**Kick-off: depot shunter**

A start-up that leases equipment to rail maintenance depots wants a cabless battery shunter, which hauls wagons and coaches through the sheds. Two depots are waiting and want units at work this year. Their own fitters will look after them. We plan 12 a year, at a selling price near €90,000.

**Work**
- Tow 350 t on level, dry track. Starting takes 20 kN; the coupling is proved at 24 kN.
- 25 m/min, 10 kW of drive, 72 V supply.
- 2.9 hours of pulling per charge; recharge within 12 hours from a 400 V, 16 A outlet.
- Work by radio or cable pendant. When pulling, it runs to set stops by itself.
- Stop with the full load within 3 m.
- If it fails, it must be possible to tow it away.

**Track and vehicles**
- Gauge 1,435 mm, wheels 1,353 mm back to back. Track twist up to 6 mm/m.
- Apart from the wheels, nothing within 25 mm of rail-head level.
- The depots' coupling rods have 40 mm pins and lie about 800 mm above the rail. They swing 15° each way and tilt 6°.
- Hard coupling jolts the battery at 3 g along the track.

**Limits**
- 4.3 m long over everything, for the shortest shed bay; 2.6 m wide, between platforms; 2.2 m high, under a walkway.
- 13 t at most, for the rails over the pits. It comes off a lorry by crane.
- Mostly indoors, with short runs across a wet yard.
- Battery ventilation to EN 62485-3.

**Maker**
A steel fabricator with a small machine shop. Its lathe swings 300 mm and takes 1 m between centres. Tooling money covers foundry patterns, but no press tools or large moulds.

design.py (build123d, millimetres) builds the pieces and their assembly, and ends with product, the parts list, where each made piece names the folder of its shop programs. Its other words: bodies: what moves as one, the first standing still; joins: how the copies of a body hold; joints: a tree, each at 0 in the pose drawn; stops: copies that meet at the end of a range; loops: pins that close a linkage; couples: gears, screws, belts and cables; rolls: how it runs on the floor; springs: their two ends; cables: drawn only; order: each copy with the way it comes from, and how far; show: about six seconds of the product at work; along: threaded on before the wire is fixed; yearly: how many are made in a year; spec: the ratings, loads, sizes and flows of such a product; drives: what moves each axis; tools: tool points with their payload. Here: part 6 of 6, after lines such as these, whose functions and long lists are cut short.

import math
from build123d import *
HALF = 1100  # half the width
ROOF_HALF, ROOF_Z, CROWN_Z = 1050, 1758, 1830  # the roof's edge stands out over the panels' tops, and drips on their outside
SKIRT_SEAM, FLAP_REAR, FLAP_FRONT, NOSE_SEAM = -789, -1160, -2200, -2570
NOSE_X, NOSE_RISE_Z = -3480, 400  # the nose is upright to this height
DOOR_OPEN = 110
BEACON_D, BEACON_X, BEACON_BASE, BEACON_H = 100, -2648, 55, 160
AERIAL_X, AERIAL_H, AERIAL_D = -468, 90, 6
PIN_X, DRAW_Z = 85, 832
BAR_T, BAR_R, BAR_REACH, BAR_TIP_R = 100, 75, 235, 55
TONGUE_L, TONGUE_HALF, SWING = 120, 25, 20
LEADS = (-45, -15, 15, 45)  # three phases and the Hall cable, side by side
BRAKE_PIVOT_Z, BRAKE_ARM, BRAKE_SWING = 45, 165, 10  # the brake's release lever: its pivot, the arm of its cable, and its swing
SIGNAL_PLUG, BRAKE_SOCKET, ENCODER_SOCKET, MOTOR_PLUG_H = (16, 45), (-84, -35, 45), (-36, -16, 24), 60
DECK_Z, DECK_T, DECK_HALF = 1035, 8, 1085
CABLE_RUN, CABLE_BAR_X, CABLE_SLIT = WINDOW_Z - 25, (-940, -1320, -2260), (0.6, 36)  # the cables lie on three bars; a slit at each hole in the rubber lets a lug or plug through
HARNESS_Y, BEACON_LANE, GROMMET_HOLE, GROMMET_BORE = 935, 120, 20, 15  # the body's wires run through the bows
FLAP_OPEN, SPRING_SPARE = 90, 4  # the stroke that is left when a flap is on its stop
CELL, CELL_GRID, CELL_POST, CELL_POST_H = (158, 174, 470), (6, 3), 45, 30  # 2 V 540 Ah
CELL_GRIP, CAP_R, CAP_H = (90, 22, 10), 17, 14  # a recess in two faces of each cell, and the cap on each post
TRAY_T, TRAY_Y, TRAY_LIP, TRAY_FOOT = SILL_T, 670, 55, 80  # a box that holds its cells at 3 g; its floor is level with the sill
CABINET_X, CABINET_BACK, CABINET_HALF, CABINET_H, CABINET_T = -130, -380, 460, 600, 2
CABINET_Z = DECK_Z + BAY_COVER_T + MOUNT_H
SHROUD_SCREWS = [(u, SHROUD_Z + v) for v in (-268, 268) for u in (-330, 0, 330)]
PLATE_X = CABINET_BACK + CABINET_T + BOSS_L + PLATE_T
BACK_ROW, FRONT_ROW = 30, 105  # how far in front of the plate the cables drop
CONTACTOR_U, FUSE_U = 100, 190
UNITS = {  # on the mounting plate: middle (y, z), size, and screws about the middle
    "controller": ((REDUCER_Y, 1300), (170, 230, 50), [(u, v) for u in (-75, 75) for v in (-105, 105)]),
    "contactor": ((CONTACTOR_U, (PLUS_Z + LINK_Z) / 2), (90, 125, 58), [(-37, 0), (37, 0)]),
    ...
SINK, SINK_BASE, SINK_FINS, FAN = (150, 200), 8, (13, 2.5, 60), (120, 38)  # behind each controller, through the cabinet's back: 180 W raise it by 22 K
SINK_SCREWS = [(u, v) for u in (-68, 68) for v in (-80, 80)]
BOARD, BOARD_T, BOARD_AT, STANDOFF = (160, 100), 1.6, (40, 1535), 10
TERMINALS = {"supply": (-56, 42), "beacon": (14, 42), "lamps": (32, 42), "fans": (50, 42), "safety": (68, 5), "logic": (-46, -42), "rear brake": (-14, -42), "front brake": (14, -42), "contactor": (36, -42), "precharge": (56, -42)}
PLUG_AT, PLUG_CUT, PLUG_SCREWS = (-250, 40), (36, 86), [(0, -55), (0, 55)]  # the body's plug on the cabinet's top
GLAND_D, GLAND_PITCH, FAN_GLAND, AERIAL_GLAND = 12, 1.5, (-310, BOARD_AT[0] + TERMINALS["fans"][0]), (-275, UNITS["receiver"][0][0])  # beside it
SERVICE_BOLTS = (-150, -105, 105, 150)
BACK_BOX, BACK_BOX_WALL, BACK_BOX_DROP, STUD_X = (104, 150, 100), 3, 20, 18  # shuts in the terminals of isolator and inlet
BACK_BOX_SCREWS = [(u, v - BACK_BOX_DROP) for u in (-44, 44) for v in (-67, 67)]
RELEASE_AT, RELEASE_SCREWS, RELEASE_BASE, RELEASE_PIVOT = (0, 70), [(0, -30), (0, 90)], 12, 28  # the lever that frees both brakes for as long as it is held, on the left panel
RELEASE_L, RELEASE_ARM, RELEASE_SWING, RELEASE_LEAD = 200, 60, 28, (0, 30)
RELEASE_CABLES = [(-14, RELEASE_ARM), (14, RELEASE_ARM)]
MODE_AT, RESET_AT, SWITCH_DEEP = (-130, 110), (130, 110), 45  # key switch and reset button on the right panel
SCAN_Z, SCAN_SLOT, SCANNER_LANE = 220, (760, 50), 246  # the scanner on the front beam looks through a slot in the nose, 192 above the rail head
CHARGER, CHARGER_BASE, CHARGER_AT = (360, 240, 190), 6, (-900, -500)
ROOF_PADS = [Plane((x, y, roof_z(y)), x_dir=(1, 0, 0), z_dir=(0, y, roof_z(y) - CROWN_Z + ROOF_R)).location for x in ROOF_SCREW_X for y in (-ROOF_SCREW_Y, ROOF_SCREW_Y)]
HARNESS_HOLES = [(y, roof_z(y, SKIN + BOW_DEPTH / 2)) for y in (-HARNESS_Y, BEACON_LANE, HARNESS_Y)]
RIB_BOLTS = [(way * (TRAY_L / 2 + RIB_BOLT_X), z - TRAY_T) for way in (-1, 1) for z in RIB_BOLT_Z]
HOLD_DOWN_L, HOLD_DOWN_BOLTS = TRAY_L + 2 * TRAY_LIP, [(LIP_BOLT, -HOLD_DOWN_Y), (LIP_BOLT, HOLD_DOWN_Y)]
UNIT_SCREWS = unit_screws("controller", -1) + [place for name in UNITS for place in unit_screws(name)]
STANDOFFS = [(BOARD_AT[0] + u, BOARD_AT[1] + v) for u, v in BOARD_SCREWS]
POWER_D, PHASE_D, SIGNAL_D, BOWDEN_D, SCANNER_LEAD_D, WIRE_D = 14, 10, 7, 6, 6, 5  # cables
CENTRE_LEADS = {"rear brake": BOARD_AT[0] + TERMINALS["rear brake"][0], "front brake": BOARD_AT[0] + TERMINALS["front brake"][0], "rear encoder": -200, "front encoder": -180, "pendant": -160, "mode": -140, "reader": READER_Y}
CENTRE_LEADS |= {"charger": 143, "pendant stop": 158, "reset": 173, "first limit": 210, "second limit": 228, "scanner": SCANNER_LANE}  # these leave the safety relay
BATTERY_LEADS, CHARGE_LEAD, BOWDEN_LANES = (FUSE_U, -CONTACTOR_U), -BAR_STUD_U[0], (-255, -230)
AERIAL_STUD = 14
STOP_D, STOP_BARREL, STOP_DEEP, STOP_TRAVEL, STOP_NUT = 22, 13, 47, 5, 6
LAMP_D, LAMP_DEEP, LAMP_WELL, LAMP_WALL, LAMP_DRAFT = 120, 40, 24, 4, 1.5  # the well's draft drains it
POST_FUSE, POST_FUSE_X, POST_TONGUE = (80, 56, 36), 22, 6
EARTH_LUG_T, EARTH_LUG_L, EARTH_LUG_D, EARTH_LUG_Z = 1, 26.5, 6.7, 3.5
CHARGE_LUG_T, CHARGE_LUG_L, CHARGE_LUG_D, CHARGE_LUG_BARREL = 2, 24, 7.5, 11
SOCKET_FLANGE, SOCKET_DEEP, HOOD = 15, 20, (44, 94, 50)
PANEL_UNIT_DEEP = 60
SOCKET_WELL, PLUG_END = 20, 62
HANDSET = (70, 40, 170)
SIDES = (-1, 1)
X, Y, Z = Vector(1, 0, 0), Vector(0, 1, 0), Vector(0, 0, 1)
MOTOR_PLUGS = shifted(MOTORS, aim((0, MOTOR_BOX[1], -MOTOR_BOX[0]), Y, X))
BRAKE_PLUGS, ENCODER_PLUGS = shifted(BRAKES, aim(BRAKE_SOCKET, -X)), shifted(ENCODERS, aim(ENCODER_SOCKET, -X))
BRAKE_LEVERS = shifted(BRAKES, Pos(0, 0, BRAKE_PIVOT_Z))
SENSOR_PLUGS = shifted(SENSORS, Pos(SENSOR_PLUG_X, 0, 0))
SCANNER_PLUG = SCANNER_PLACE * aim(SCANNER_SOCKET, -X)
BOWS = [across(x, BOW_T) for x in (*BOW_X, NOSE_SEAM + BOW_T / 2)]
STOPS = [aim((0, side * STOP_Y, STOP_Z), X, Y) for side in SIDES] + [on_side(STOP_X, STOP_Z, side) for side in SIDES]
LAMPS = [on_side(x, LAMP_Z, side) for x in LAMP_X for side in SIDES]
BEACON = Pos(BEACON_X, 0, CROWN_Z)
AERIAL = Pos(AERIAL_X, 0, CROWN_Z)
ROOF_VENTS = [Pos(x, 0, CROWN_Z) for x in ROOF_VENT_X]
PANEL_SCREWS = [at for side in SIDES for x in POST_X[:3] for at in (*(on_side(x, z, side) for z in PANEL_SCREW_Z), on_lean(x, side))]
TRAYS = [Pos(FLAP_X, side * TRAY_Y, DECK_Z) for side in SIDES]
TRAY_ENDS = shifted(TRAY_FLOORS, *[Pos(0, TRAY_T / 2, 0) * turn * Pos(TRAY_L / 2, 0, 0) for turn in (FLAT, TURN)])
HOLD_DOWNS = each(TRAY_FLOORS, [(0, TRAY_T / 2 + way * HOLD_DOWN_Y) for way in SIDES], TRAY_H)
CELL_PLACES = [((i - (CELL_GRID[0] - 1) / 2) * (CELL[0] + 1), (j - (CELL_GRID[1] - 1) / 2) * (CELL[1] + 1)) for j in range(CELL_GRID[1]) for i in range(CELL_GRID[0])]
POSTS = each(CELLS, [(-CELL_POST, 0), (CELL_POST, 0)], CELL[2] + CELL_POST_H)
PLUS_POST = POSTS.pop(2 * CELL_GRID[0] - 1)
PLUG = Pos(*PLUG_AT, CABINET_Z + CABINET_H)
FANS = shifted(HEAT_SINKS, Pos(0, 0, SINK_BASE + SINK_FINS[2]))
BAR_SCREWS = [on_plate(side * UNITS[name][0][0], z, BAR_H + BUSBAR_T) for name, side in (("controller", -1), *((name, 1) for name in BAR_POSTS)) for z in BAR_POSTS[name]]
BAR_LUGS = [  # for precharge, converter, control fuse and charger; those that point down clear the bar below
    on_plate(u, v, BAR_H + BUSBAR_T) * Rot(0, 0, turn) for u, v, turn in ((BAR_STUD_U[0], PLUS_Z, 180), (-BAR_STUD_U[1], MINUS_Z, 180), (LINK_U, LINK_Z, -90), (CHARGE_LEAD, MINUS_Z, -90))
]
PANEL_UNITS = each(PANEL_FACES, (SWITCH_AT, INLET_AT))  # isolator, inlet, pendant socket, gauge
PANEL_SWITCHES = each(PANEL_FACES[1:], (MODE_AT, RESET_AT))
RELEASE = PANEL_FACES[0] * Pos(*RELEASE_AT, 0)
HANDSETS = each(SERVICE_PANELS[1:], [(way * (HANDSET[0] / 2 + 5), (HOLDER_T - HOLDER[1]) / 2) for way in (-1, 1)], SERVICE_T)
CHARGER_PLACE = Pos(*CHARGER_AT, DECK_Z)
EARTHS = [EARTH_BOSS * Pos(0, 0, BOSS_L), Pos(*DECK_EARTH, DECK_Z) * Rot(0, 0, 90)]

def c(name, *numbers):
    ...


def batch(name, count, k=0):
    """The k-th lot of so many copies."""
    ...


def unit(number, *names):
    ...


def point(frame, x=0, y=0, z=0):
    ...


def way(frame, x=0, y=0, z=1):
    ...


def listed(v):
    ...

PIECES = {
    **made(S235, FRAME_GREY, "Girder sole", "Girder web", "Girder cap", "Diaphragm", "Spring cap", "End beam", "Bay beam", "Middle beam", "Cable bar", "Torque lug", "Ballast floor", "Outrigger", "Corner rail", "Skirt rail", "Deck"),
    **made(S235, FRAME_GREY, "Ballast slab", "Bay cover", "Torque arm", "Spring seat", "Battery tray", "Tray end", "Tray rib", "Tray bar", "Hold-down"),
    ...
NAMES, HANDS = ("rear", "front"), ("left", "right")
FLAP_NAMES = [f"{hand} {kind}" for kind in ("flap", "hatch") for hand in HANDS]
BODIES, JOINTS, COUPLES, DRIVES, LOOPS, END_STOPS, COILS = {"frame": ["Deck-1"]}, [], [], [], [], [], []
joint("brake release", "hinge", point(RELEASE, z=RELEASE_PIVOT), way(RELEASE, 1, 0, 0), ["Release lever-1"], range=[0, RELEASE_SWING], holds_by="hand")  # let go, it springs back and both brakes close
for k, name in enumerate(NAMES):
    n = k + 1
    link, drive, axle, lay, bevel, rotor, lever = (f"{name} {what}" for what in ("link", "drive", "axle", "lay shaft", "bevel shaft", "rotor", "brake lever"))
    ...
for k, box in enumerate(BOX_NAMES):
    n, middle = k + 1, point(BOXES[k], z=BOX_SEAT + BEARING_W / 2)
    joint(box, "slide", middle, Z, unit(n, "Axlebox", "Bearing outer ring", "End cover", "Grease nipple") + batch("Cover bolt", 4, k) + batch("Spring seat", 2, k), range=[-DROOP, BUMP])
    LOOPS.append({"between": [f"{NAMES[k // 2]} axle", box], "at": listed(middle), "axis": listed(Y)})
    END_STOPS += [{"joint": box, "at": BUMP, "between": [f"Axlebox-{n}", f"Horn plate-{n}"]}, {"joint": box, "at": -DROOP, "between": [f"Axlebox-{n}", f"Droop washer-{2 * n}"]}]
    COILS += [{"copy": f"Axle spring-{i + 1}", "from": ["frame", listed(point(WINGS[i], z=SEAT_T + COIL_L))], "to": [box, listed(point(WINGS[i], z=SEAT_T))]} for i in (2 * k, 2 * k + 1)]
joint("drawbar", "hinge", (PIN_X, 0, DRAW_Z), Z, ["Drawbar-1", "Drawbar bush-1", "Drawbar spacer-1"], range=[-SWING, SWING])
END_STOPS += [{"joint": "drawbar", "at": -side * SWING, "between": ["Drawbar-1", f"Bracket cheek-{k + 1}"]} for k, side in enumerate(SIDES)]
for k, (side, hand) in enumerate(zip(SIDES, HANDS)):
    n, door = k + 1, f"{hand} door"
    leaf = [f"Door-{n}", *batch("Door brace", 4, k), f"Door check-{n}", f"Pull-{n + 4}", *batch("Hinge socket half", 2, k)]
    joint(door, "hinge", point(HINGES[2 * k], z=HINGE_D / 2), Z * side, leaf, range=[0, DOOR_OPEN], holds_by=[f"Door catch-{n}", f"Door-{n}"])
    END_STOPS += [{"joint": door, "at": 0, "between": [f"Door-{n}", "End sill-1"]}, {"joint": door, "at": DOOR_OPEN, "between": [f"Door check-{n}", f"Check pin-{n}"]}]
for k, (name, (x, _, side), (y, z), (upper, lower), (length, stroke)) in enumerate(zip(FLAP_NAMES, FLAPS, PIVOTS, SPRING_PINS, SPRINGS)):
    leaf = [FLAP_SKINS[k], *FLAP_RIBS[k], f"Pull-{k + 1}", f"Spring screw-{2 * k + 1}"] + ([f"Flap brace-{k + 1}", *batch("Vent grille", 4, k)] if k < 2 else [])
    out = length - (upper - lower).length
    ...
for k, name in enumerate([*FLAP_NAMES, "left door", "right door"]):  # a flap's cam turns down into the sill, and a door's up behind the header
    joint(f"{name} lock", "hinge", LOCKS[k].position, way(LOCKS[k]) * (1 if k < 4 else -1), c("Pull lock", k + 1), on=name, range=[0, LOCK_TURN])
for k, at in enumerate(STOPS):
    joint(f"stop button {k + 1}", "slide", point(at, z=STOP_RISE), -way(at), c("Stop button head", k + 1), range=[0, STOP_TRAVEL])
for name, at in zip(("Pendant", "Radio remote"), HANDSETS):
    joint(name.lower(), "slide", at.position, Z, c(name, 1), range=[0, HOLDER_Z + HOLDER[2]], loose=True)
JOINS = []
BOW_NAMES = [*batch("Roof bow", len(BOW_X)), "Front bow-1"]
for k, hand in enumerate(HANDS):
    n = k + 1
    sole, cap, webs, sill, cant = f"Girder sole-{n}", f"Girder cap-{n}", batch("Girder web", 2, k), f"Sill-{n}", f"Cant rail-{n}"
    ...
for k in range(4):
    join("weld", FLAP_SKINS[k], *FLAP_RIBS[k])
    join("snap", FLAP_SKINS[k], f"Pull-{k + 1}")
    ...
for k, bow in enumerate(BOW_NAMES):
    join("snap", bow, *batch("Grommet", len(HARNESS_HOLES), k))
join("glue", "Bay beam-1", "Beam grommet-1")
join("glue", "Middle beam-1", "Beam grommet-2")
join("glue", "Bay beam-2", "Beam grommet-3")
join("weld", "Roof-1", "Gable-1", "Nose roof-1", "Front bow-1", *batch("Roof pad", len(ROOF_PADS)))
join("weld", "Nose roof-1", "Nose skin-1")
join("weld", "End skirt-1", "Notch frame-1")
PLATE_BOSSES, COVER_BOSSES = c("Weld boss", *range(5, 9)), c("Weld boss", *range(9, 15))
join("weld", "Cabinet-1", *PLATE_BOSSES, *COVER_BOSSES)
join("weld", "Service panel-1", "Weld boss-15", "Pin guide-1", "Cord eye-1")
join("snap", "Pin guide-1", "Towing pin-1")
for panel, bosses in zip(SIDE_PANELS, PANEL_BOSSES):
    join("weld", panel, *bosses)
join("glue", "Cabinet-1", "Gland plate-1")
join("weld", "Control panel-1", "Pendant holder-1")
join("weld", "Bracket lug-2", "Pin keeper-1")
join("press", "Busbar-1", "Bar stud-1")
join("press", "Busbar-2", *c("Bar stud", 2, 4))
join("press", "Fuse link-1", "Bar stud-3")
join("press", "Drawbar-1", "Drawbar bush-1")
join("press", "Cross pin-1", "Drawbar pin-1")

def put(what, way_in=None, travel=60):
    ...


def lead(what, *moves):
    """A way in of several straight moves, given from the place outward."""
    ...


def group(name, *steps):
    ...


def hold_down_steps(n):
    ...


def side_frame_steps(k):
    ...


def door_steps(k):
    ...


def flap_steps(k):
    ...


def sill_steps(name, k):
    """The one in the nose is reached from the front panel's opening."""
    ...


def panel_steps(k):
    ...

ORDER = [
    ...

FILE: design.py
    *(put(batch("Tray rib bolt", len(RIB_BOLTS), k), Y * side, 30) for k, side in enumerate(SIDES)),
    *(step for k in range(len(HOLD_DOWNS)) for step in hold_down_steps(k + 1)),
    put(batch("Hold-down bolt", 2 * len(HOLD_DOWNS)), Z, 70),
    *(lead(batch("Hold-down nut", len(HOLD_DOWN_BOLTS), k), Z * -30, way(at, 1, 0, 0) * 60, Z * 200) for k, at in enumerate(TRAY_ENDS)),
    put("Battery fuse-1", Z),
    put(["Post bolt-1", *batch("Post cap", len(POSTS))], Z, 40),
    group("plus bar", put("Busbar-1"), put("Bar stud-1", -X, 30)),
    group("minus bar", put("Busbar-2"), put(c("Bar stud", 2, 4), -X, 30)),
    group("link", put("Fuse link-1"), put("Bar stud-3", -X, 30)),
    group(
        "switchgear",
        put("Mounting plate-1"),
        *(put(unit(n, "Heat sink", "Sink fan"), -X) for n in (1, 2)),
        put(batch("Sink screw", 2 * len(SINK_SCREWS)), -X, 120),
        put([*batch("Motor controller", 2), *unit(1, "Main contactor", "Main fuse", "Control fuse", "Precharge relay", "Current shunt", "Converter", "Logic controller", "Safety relay", "Radio receiver"), *batch("Standoff", len(STANDOFFS))], X),
        put(batch("Unit screw", len(UNIT_SCREWS)), X, 110),
        *(put(what, X) for what in ("@plus bar", "@minus bar", "@link", "Relay board-1")),
        put([*batch("Bar washer", len(BAR_SCREWS)), *batch("Bar lug", len(BAR_LUGS) - 1), "Charge lug-1"], X),
        put([*batch("Bar screw", len(BAR_SCREWS)), *batch("Stud washer", len(BAR_LUGS)), *batch("Board screw", len(STANDOFFS))], X),
        put(batch("Stud nut", len(BAR_LUGS)), X),
    ),
    group(
        "cabinet",
        put("Cabinet-1"),
        put(PLATE_BOSSES, X, 300),
        put(COVER_BOSSES, -X),
        put("Cabinet side-1", -Y),
        put("Cabinet side-2", Y),
        put("Gland plate-1", Z),
        put(batch("Sink gasket", 2), X, 300),
        put(batch("Cable gland", 2), Z),
        put(batch("Gland nut", 2), -Z, 30),
        put(["Body socket-1", "Body plug-1"], Z),
        put(batch("Socket screw", 2), -Z, 30),
    ),
    put(batch("Cabinet mount", 4), Z),
    put("@cabinet", Z),
    lead(batch("Cabinet screw", 4), Z * 90, X * 300),
    put("@switchgear", X, 360),
    put(batch("Plate screw", 4), X, 30),
    put("Cabinet cover-1", X),
    *(put(batch(f"Cover {name}", len(SHROUD_SCREWS)), X, 30) for name in ("washer", "screw")),
    group(
        "left service panel",
        put("Service panel-1"),
        put("Weld boss-15", Y),
        put(["Pin guide-1", "Cord eye-1"], -Y),
        put(["Isolator-1", "Charging inlet-1"], -Y, 80),
        put(["Release bracket-1", "Release lever-1"], -Y),
        put("Towing pin-1", X, 110),
        put([*c("Socket screw", 3, 4, 5, 6), *batch("Release screw", 2)], Y, 30),
        put("Earth lug-1", Y),
        put("Earth screw-1", Y, 30),
        put(["Isolator box-1", "Inlet box-1"], Y, 80),
        put(batch("Box screw", 2 * len(BACK_BOX_SCREWS)), -Y, 30),
    ),
    group(
        "right service panel",
        put("Control panel-1"),
        put("Pendant holder-1", Y),
        put(["Pendant socket-1", "Pendant plug-1", "Battery gauge-1", "Mode switch-1", "Reset button-1"], Y, 80),
        put([*c("Socket screw", 7, 8, 9, 10), *batch("Switch nut", 2)], -Y),
    ),
    put("@left service panel", Z),
    put("@right service panel", Z),
    put("Charger-1", Z),
    *(lead(batch("Deck screw", len(SERVICE_BOLTS), k), Z * 30, Y * side * 200) for k, side in enumerate(SIDES)),
    put(batch("Charger screw", 4), Z, 250),
    put("Earth lug-2", Z),
    put("Earth screw-2", Z, 30),
    put(["Pendant-1", "Radio remote-1"], Z, 150),
    side_frame_steps(0),
    side_frame_steps(1),
    *(group(f"{hand} door", put(f"Door-{k + 1}"), *(put(batch("Door brace", 4, k)[i::2], -X) for i in range(2))) for k, hand in enumerate(HANDS)),
    group(
        "body",
        put("@left side frame"),
        put(["End sill-1", "Header-1", *BOW_NAMES], Y),
        put("@right side frame", Y),
        put(batch("Door post", 2), X),
        put("Nose side left-1", -Y),
        put("Nose side right-1", Y),
        put("Nose tie-1", -X),
        put(batch("Nose rib", 2), -X),
        put("Nose skin-1", (Z - X).normalized(), 100),
        put("Nose roof-1", Z),
        put("Roof-1", Z, 100),
        *(put(f"Roof pad-{k + 1}", -way(at)) for k, at in enumerate(ROOF_PADS)),
        put(c("Rivet nut", len(PANEL_SCREWS) + 1, len(PANEL_SCREWS) + 2), X, 30),
        put(batch("End panel", 2), X),
        put("Gable-1", X),
        *door_steps(0),
        *door_steps(1),
        put(batch("Check pin", 2), -Z, 90),
        put(batch("Wall screw", 2), X, 30),
        put(batch("Grommet", len(BOWS) * len(HARNESS_HOLES)), X, 20),
        put(batch("Door catch", 2), -X),
        put(batch("Catch screw", 4), -Z, 30),
        *(put(unit(n, "Pull", "Pull lock"), X) for n in (5, 6)),
        *(step for k, at in enumerate(STOPS) for step in (put(unit(k + 1, "Stop button body", "Stop button head"), way(at)), *(lead(f"Stop button {name}-{k + 1}", way(at) * -150, Z * -1400) for name in ("nut", "contacts")))),
        put(["Beacon base-1", "Beacon dome-1"], Z),
        put(["Aerial-1", *batch("Roof vent", len(ROOF_VENTS))], Z),
        put([*batch("Beacon screw", 2), "Aerial nut-1", *batch("Vent screw", 2 * len(ROOF_VENTS))], -Z, 30),
        *(put(batch("Roof screw", 2, k), way(at), 30) for k, at in enumerate(ROOF_PADS)),
    ),
    put("@body", Z, 1700),
    *(step for name in ("Sill washer", "Sill bolt") for k in range(2) for step in sill_steps(name, k)),
    *(step for k in range(4) for step in flap_steps(k)),
    *panel_steps(0),
    *panel_steps(1),
    group("drawbar", put("Drawbar-1"), put("Drawbar bush-1", -Z, 120)),
    put("@drawbar", X, 240),
    put("Drawbar spacer-1", X, 160),
    put("Drawbar pin-1", Z, 220),
    put("Pin collar-1", -Z),
    put("Cross pin-1", -Y, 100),
]


# ---------------------------------------------------------------- cables; their ties and clips aren't drawn
def cable(d, colour, *corners, start="frame", end="frame", sheath=None, radius=None):
    """Straight runs between corners, which are rounded at 4.5 diameters where there is room. start, end: the bodies that it joins; sheath: the one that holds a Bowden cable's last run."""
    corners = [Vector(corner) for corner in corners]
    through = []
    for k, (a, b) in enumerate(zip(corners, corners[1:])):
        run, first, last = (b - a).normalized(), k == 0, k == len(corners) - 2
        bend = min(radius or 4.5 * d, ((b - a).length - 1) / max(2 - first - last, 1))
        through += [[start if first else (sheath or end) if last else "frame", listed(a + run * bend * (not first)), listed(run)], [end if last else "frame", listed(b - run * bend * (not last)), listed(run)]]
    return {"d": d, "finish": f"{colour} rubber", "through": through}


def front(name, u=0, v=0, side=1):
    """A plug on the front of a unit on the mounting plate, as (u, v, height)."""
    (a, b), size, _ = UNITS[name]
    return side * a + u, b + v, size[2]


def leaving(name, lead):
    """The plug of a unit from which a lead drops straight out of the cabinet."""
    return front(name, CENTRE_LEADS[lead] - UNITS[name][0][0], -35)


def pad(name, u=0):
    return BOARD_AT[0] + TERMINALS[name][0] + u, BOARD_AT[1] + TERMINALS[name][1], STANDOFF + BOARD_T


def spot(u, v, h):
    return PLATE_X + h, u, v


def jumper(colour, a, b, h, d=WIRE_D):
    return cable(d, colour, spot(*a), spot(*a[:2], h), spot(*b[:2], h), spot(*b))


def bar_lead(colour, at, b, h):
    """From the barrel of a lug on a copper bar to a unit."""
    start, bend = [point(at, EARTH_LUG_L + more, 0, EARTH_LUG_Z) for more in (0, 20)]
    return cable(WIRE_D, colour, start, bend, spot(bend.Y, bend.Z, h), spot(*b[:2], h), spot(*b))


def drop(start, z):
    """From a plug in the cabinet down through its floor."""
    u, v, _ = start
    return [spot(*start), spot(u, v, FRONT_ROW), spot(u, z, FRONT_ROW)]


def lug(name, u=0, side=1):
    (a, b), size, _ = UNITS[name]
    return Vector(spot(side * a + u, b - size[1] / 2, BACK_ROW))


def at_height(p, z):
    return Vector(p.X, p.Y, z)


def post(tray, i, j, end, z=CELL_POST_H + CAP_H):
    x, y = CELL_PLACES[j * CELL_GRID[0] + i]
    return point(TRAYS[tray], x + end * CELL_POST, y, TRAY_T + CELL[2] + z)


LAST, STRAP_H, LINK_ARCH, OVER_CELLS, HOOD_Z = CELL_GRID[0] - 1, 18, 55, 1650, CABINET_Z + CABINET_H + SOCKET_FLANGE + HOOD[2] / 2
CABLES = []
for tray in range(2):  # the cells of each tray in series, row by row; the insulated links come with the cells, and their lugs, under the caps, aren't drawn
    for j in range(CELL_GRID[1]):
        CABLES += [cable(POWER_D, "black", post(tray, i, j, 1, STRAP_H) + X * CAP_R, post(tray, i + 1, j, -1, STRAP_H) - X * CAP_R) for i in range(LAST)]
    for i, j, end in ((0, 0, -1), (LAST, 1, 1)):  # from row to row they arch over the hold-downs
        a, b = post(tray, i, j, end), post(tray, i, j + 1, end)
        CABLES.append(cable(POWER_D, "black", a, a + Z * LINK_ARCH, b + Z * LINK_ARCH, b))
PLUS, MINUS, BRIDGE = point(PLUS_POST, POST_FUSE_X + 55, -12, POST_FUSE[2]), post(1, LAST, 0, 1), (post(1, 0, 2, -1), post(0, 0, 2, -1))
SWITCH_IN, SWITCH_OUT, MAINS, INLET_BACK, INLET_EARTH, SOCKET_BACK, GAUGE_BACK = [point(PANEL_UNITS[k], way * STUD_X, 0, -PANEL_UNIT_DEEP) for k, way in ((0, -1), (0, 1), (1, -1), (1, 0), (1, 1), (2, 0), (3, 0))]
CHARGER_TOP, FUSE_LUG, SHUNT_LUG = point(CHARGER_PLACE, z=CHARGER[2]), lug("fuse"), lug("shunt")
CHARGER_PLUS, CHARGER_MINUS, CHARGE_FUSE = CHARGER_TOP - X * 135, CHARGER_TOP + X * 135, point(PLUS_POST, POST_FUSE_X + POST_FUSE[0], 14, STRAP_H)
PANEL_LUG, DECK_LUG = [point(at, EARTH_LUG_L, 0, EARTH_LUG_Z) for at in EARTHS]
CHARGE_LUG = point(BAR_LUGS[-1], CHARGE_LUG_L, 0, CHARGE_LUG_D / 2)
CABLES += [
    cable(POWER_D, "black", BRIDGE[0], at_height(BRIDGE[0], OVER_CELLS), at_height(BRIDGE[1], OVER_CELLS), BRIDGE[1]),
    cable(POWER_D, "red", PLUS, at_height(PLUS, OVER_CELLS), at_height(SWITCH_IN + Y * 150, OVER_CELLS), SWITCH_IN + Y * 150, SWITCH_IN),
    cable(POWER_D, "red", SWITCH_OUT, (SWITCH_OUT.X, FUSE_U, SWITCH_OUT.Z), (SWITCH_OUT.X, FUSE_U, CABLE_RUN), at_height(FUSE_LUG, CABLE_RUN), FUSE_LUG),
    cable(POWER_D, "black", MINUS, at_height(MINUS, OVER_CELLS), (MINUS.X, SHUNT_LUG.Y, OVER_CELLS), (MINUS.X, SHUNT_LUG.Y, CABLE_RUN), at_height(SHUNT_LUG, CABLE_RUN), SHUNT_LUG),
    cable(PHASE_D, "orange", MAINS, MAINS + Y * 280, at_height(MAINS + Y * 280, DECK_Z + 60), (CHARGER_TOP.X + CHARGER[0] / 2 - 25, MAINS.Y + 280, DECK_Z + 60)),
    cable(PHASE_D, "red", CHARGER_PLUS, at_height(CHARGER_PLUS, CHARGE_FUSE.Z), (CHARGER_PLUS.X, CHARGE_FUSE.Y, CHARGE_FUSE.Z), CHARGE_FUSE),
    # the charger's minus goes to the minus bar, so that the shunt counts the charge too
    cable(PHASE_D, "black", CHARGE_LUG, CHARGE_LUG - Z * 60, spot(CHARGE_LEAD, CHARGE_LUG.Z - 160, FRONT_ROW), spot(CHARGE_LEAD, CABLE_RUN, FRONT_ROW), (CHARGER_MINUS.X, CHARGE_LEAD, CABLE_RUN), (CHARGER_MINUS.X, CHARGE_LEAD, CHARGER_TOP.Z + 100), CHARGER_MINUS + Z * 100, CHARGER_MINUS),
    # the inlet's earth pin to the panel that holds it, and to the frame
    cable(WIRE_D, "#9acd32", INLET_BACK - Z * 16, INLET_BACK + Vector(0, 26, -16), (PANEL_LUG.X + 26, INLET_BACK.Y + 26, PANEL_LUG.Z), PANEL_LUG + X * 26, PANEL_LUG),
    cable(WIRE_D, "#9acd32", INLET_EARTH, INLET_EARTH + Y * 110, (DECK_LUG.X, INLET_EARTH.Y + 110, INLET_EARTH.Z), (DECK_LUG.X, INLET_EARTH.Y + 110, DECK_LUG.Z), DECK_LUG),
]
SLACK, SLACK_Z, BOWDEN_R = 130, 660, 110  # the leads of each drive hang in a loop, as it rides with its axle

for k, (name, side) in enumerate(zip(NAMES, SIDES)):
    drive = f"{name} drive"
    for u, d in zip(LEADS, (PHASE_D, PHASE_D, PHASE_D, SIGNAL_D)):
        start, plug = lug("controller", u, side), point(MOTOR_PLUGS[k], z=MOTOR_PLUG_H) + Y * u
        loop = [at_height(plug - X * SLACK, CABLE_RUN), at_height(plug - X * SLACK, SLACK_Z), at_height(plug, SLACK_Z)]
        CABLES.append(cable(d, "orange" if d == PHASE_D else "grey", start, at_height(start, CABLE_RUN), *loop, plug, end=drive))
    for start, at in ((pad(f"{name} brake"), BRAKE_PLUGS[k]), (leaving("logic", f"{name} encoder"), ENCODER_PLUGS[k])):
        u, plug = start[0], point(at, z=SIGNAL_PLUG[1])
        aside, behind = plug.X - side * 80, point(at, z=SIGNAL_PLUG[1] + 60)  # clear of the middle beam
        CABLES.append(cable(SIGNAL_D, "grey", *drop(start, CABLE_RUN), (aside, u, CABLE_RUN), (aside, u, plug.Z + 100), (aside, behind.Y, plug.Z), behind, plug, end=drive))
    CABLES.append(jumper("violet", front("logic", 25 + 12 * k, -20), front("controller", -side * 45, -20, side), 135 + 10 * k))
    CABLES.append(jumper("yellow", front("safety", -12 + 24 * k, -15), front("controller", -side * 45, -50, side), 175 + 10 * k))
    # the Bowden cable from the release lever, along the cable bars and down to the ear behind the brake
    lane, nipple = BOWDEN_LANES[k], point(RELEASE, *RELEASE_CABLES[k], RELEASE_PIVOT - 6)
    down, eye, behind = -690 + 20 * k, point(BRAKE_LEVERS[k], 0, BRAKE_ARM, 6), point(BRAKE_LEVERS[k], 0, BRAKE_ARM, 220)
    way_down = [(behind.X, lane, CABLE_RUN), at_height(behind, SLACK_Z)] if k == 0 else [(behind.X, lane, CABLE_RUN), (behind.X, lane, SLACK_Z), at_height(behind, SLACK_Z)]
    CABLES.append(cable(BOWDEN_D, "black", nipple, nipple + Y * 400, (down, lane, nipple.Z), (down, lane, CABLE_RUN), *way_down, behind, eye, start="brake release", end=f"{name} brake lever", sheath=drive, radius=BOWDEN_R))
CHARGER_SIDE, CHARGER_BACK, RELEASE_BACK = point(CHARGER_PLACE, 0, CHARGER[1] / 2, 120), point(CHARGER_PLACE, 0, -CHARGER[1] / 2, 65), point(RELEASE, *RELEASE_LEAD)
CORD_END, PENDANT_TOP, PENDANT_STOP = point(PANEL_UNITS[2], 21.9, 0, PLUG_END - 13), point(HANDSETS[0], z=HANDSET[2]), SOCKET_BACK + X * 16
READER_TOP, *LIMIT_TOPS, SCANNER_END = [point(at, z=SIGNAL_PLUG[1]) for at in (*SENSOR_PLUGS, SCANNER_PLUG)]
MODE_BACK, RESET_BACK = [point(at, z=-SWITCH_DEEP) for at in PANEL_SWITCHES]
FAN_SIDES, COAX = [point(at, 0, 0, FAN[1] / 2) - Y * side * FAN[0] / 2 for at, side in zip(FANS, SIDES)], front("receiver", 0, 35)
PENDANT_LANE, CHARGER_LANE, MODE_LANE, STOP_LANE, RESET_LANE = [CENTRE_LEADS[name] for name in ("pendant", "charger", "mode", "pendant stop", "reset")]
RISER_X, OVER_CABINET = -800, CABINET_Z + CABINET_H + 60
for name, top in zip(("first limit", "second limit"), LIMIT_TOPS):
    CABLES.append(cable(SIGNAL_D, "yellow", *drop(leaving("safety", name), CABLE_RUN), (top.X, CENTRE_LEADS[name], CABLE_RUN), (top.X, CENTRE_LEADS[name], SLACK_Z), top + Z * 200, top))
CABLES += [
    cable(SIGNAL_D, "grey", *drop(leaving("logic", "pendant"), CABLE_RUN), (RISER_X, PENDANT_LANE, CABLE_RUN), (RISER_X, PENDANT_LANE, SOCKET_BACK.Z), (RISER_X, 600, SOCKET_BACK.Z), (SOCKET_BACK.X, 600, SOCKET_BACK.Z), SOCKET_BACK),
    cable(SIGNAL_D, "black", CORD_END, at_height(PENDANT_TOP, CORD_END.Z), PENDANT_TOP),
    *(cable(WIRE_D, colour, *(at + Z * z for at in (GAUGE_BACK, GAUGE_BACK - Y * 60, SOCKET_BACK - Y * 60, SOCKET_BACK))) for colour, z in (("red", 16), ("black", -16))),
    cable(SIGNAL_D, "grey", *drop(leaving("logic", "reader"), CABLE_RUN), at_height(READER_TOP, CABLE_RUN), READER_TOP),
    cable(SIGNAL_D, "yellow", *drop(leaving("safety", "charger"), CABLE_RUN), (CHARGER_SIDE.X, CHARGER_LANE, CABLE_RUN), (CHARGER_SIDE.X, CHARGER_LANE, CHARGER_SIDE.Z), CHARGER_SIDE),
    cable(WIRE_D, "yellow", CHARGER_BACK, CHARGER_BACK - Y * 80, (RELEASE_BACK.X, CHARGER_BACK.Y - 80, RELEASE_BACK.Z), RELEASE_BACK),
    cable(SIGNAL_D, "grey", *drop(leaving("logic", "mode"), CABLE_RUN), (RISER_X + 100, MODE_LANE, CABLE_RUN), (RISER_X + 100, MODE_LANE, MODE_BACK.Z), (RISER_X + 100, 500, MODE_BACK.Z), (MODE_BACK.X, 700, MODE_BACK.Z), MODE_BACK),
    # the pendant's stop has a lead of its own from the safety relay, which passes no switch
    cable(SIGNAL_D, "yellow", *drop(leaving("safety", "pendant stop"), CABLE_RUN), (RISER_X + 120, STOP_LANE, CABLE_RUN), (RISER_X + 120, STOP_LANE, PENDANT_STOP.Z), (PENDANT_STOP.X, 480, PENDANT_STOP.Z), PENDANT_STOP),
    cable(SIGNAL_D, "blue", *drop(leaving("safety", "reset"), CABLE_RUN), (RESET_BACK.X, RESET_LANE, CABLE_RUN), (RESET_BACK.X, RESET_LANE, RESET_BACK.Z), RESET_BACK),
    cable(SCANNER_LEAD_D, "yellow", *drop(leaving("safety", "scanner"), CABLE_RUN), (SCANNER_END.X, SCANNER_LANE, CABLE_RUN), (SCANNER_END.X, SCANNER_LANE, SCANNER_END.Z), SCANNER_END),
    cable(WIRE_D, "blue", spot(*pad("fans")), (*FAN_GLAND, pad("fans")[1]), (*FAN_GLAND, OVER_CABINET), (FAN_SIDES[1].X, FAN_GLAND[1], OVER_CABINET), (FAN_SIDES[1].X, FAN_GLAND[1], FAN_SIDES[1].Z + 10), FAN_SIDES[1] + Z * 10),
    cable(WIRE_D, "blue", *(at - Z * 10 for at in FAN_SIDES)),
    cable(WIRE_D, "black", spot(*COAX), (*AERIAL_GLAND, COAX[1]), (*AERIAL_GLAND, OVER_CABINET + 20), (AERIAL_X, 0, OVER_CABINET + 20), point(AERIAL, z=-AERIAL_STUD)),
    bar_lead("red", BAR_LUGS[2], front("control fuse", 10), 115),
    jumper("red", front("control fuse", -10), front("converter", -50, -30), 165),
    jumper("red", front("control fuse", -10, 10), front("precharge", 10, -15), 80),
    bar_lead("red", BAR_LUGS[0], front("precharge", 0, 15), 115),
    bar_lead("black", BAR_LUGS[1], front("converter", -30, -30), 120),
    jumper("blue", front("converter", 50, 42), pad("supply"), 95),
    jumper("blue", front("converter", 50, 0), front("logic", -40, 0), 90),
    jumper("blue", front("converter", 30, 20), front("receiver", -30, 20), 150),
    jumper("blue", front("converter", 30, 35), front("safety", 0, 35), 140),
    jumper("grey", front("logic", 45, -10), pad("logic"), 90),
    jumper("grey", front("logic", 45, 10), front("receiver", -30, 0), 125),
    jumper("grey", front("logic", 10, -10), front("shunt", 0, 0), 155),
    jumper("yellow", front("safety", 15, 20), front("receiver", -45, 35), 115),
    jumper("yellow", front("safety", -15, 5), pad("safety"), 115),
    jumper("yellow", front("safety", 15, -35), front("contactor", 18, 28), 130),
    jumper("yellow", pad("contactor"), front("contactor", -18, -18), 115),
    jumper("yellow", pad("precharge"), front("precharge", -10, -15), 128),
]
for u, v, h in (pad("beacon"), pad("lamps")):  # from the board, and from the safety relay, up to the body's plug
    CABLES.append(cable(WIRE_D, "grey", spot(u, v, h), (PLUG_AT[0], u, v), (PLUG_AT[0], u, PLUG.position.Z - SOCKET_DEEP)))
CHAIN = Vector(spot(*front("safety", -15, 40)))
CABLES.append(cable(WIRE_D, "yellow", CHAIN, CHAIN + X * 45, (CHAIN.X + 45, PLUG_AT[1] - 20, CHAIN.Z), (PLUG_AT[0], PLUG_AT[1] - 20, CHAIN.Z + 25), (PLUG_AT[0], PLUG_AT[1] - 20, PLUG.position.Z - SOCKET_DEEP)))
LANE_Z, CROWN_LANE, PAST_BOWS = HARNESS_HOLES[0][1], HARNESS_HOLES[1][1], NOSE_SEAM - 60
for k, side in enumerate(SIDES):  # the body's harness, which runs through the grommets of the bows
    hood_y, chain, lamps = PLUG_AT[1] + side * HOOD[1] / 2, side * (HARNESS_Y - 3), side * (HARNESS_Y + 3)
    stop_in, stop_out, nose_in = point(STOPS[k], 0, 12, -STOP_DEEP) + Y * 5, point(STOPS[k], 0, -12, -STOP_DEEP) + Y * 5, point(STOPS[k + 2], 5, 0, -STOP_DEEP) + Z * 12
    lamp_in, lamp_out, lamp_end = [point(LAMPS[i], x, 0, -LAMP_DEEP - SIGNAL_PLUG[1]) for i, x in ((k, 2.6), (k, -2.6), (k + 2, 0))]
    CABLES += [
        cable(WIRE_D, "yellow", (PLUG_AT[0] - 10, hood_y, HOOD_Z), (PLUG_AT[0] - 10, side * 870, HOOD_Z), (PLUG_AT[0] - 10, side * 870, stop_in.Z), (stop_in.X - 100, stop_in.Y, stop_in.Z), stop_in),
        cable(WIRE_D, "yellow", stop_out, stop_out - X * 50, (stop_out.X - 50, chain, LANE_Z), (PAST_BOWS, chain, LANE_Z), (PAST_BOWS, chain, nose_in.Z), (nose_in.X, chain, nose_in.Z), nose_in),
        cable(WIRE_D, "grey", (PLUG_AT[0] + 12, hood_y, HOOD_Z), (PLUG_AT[0] + 12, side * 830, HOOD_Z), (lamp_in.X, side * 830, lamp_in.Z), lamp_in),
        cable(WIRE_D, "grey", lamp_out, (lamp_out.X, lamps, lamp_out.Z), (lamp_out.X, lamps, LANE_Z), (lamp_end.X, lamps, LANE_Z), (lamp_end.X, lamps, lamp_end.Z), lamp_end),
    ]
NOSE_ENDS = [point(at, 5, 0, -STOP_DEEP) - Z * 12 for at in STOPS[2:]]
LOOP = [[end, (end.X, side * 880, end.Z), (NOSE_SEAM - 5, side * 880, end.Z), (NOSE_SEAM - 5, side * 880, LANE_Z)] for end, side in zip(NOSE_ENDS, SIDES)]
CABLES += [
    cable(WIRE_D, "yellow", *LOOP[0], (NOSE_SEAM - 5, 0, CROWN_LANE - 20), *LOOP[1][::-1]),  # clipped along the front bow
    cable(WIRE_D, "grey", (PLUG_AT[0] - HOOD[0] / 2, 20, HOOD_Z), (PLUG_AT[0] - 100, 20, HOOD_Z), (PLUG_AT[0] - 250, BEACON_LANE, CROWN_LANE), (PAST_BOWS, BEACON_LANE, CROWN_LANE), (BEACON_X, 0, CROWN_LANE - 20), BEACON.position),
]

OPEN_UP = {**dict.fromkeys(FLAP_NAMES, FLAP_OPEN), "left door": DOOR_OPEN, "right door": DOOR_OPEN}

product = {
    "name": "Automatic rail car tractor",
    "yearly": 12,
    "pieces": PIECES,
    "bodies": BODIES,
    "joins": JOINS,
    "joints": JOINTS,
    "stops": END_STOPS,
    "loops": LOOPS,
    "springs": COILS,
    "couples": COUPLES,
    "drives": DRIVES,
    "rolls": {"along": [1, 0, 0], "wheels": [[f"{NAMES[k // 2]} axle", f"Wheel-{k + 1}"] for k in range(4)]},
    "tools": [{"on": "Drawbar-1", "at": [PIN_X + BAR_REACH, 0, DRAW_Z], "payload_kg": 100}],
    # 72 V: 36 cells, 540 Ah > 315 A fuse on the plus post > isolator > 250 A fuse > contactor > bars > two controllers, and back by the shunt; 165 A running, 330 A for seconds at starting; 50 mm2.
    #   Precharge: 10 A fuse > relay and 47 ohm > plus bar, 1.5 A at first; the logic closes the contactor once both controllers report 90 % of the battery's volts.
    #   Each controller > its motor by three 25 mm2 phases (85 A, 170 A peak) and a Hall cable. The two share the torque by the axles' loads, and cut it back at wheel spin.
    #   Rolled or towed with the contactor open, a controller shorts its motor's phases above 95 V, which protects its own link; recovery is at 25 m/min at most, with the release lever pulled and pinned.
    #   Charger: 400 V inlet, whose earth goes to the charger's case, the panel and the deck > 72 V 60 A > 80 A fuse on the plus post, and back by the shunt and the minus bar; 16 mm2.
    # 24 V: 10 A fuse on the link before the contactor > converter, 12 A > logic controller (0.6 A), radio receiver (0.2 A), safety relay with the scanner (0.5 A) and relay board (5.6 A); two-core 1.5 mm2.
    #   Logic controller: both encoders, the tag reader (tags in the track give its home and its stops), shunt, key switch, pendant and gauge, receiver, CAN to both motor controllers, and six outputs to the relay board.
    #   Relay board: contactor coil (0.6 A), precharge relay (0.1 A) and both brakes (1.7 A each) behind the safety relay; both fans (0.6 A); beacon (0.4 A) and four lamps (0.5 A) by the body's plug.
    #   Radio receiver: coaxial cable to the aerial on the roof.
    # Stop chain, two normally closed channels, watched for shorts, and the same in every position of the key: safety relay > four buttons > charger's interlock > release lever's switch > pendant's stop > receiver's stop contacts > safety relay.
    #   The key only tells the logic whose keys count, so the remote is switched on for work by pendant too.
    #   Two more pairs of inputs don't pass through the logic: the limit switches, one a channel, which magnets 4 m before each end of the track open on the way out and close on the way back; and the scanner's two outputs.
    #   The scanner guards 4 m before the nose, and 360 t stop in 1.7 m. Only nose first does it run by itself; toward the flat end, where the wagons are, it moves while a key is held.
    #   Opening any channel takes the enable from both controllers, drops the contactor and sets both brakes. Only the reset button, in series with the contactor's mirror contact, closes it again.
    #   Held down, that button mutes limit switches and scanner, never a stop button, and the tractor creeps back by pendant.
    "cables": CABLES,
    "order": ORDER,
    "show": [
        {"move": {"roll": 900}, "seconds": 1.6},
        {"move": {"drawbar": SWING}, "seconds": 0.5},
        {"move": {"drawbar": -SWING}, "seconds": 0.6},
        {"move": {"drawbar": 0}, "seconds": 0.4},
        {"light": True, "seconds": 0.2},
        {"move": {"roll": -600}, "seconds": 2},
        {"move": OPEN_UP, "seconds": 1.4},
        {"move": dict.fromkeys(OPEN_UP, 0), "seconds": 1},
    ],
    "spec": {
        "size": [PIN_X + BAR_REACH + BAR_TIP_R - NOSE_X, 2 * HALF, CROWN_Z + BEACON_H],
        "grams": 10_500_000,
        "volts": 72,
        "watts": 10_000,
        "run_hours": 2.9,
        # 20 kN is the rated pull on dry, level rail; the drawbar is proved at 120 % of it
        "loads": [{"on": "Drawbar-1", "newtons": 24_000, "way": [1, 0, 0], "at": [PIN_X + BAR_REACH, 0, DRAW_Z]}, *({"joint": f"{name} axle", "newton_metres": 2800} for name in NAMES)],
    },
}
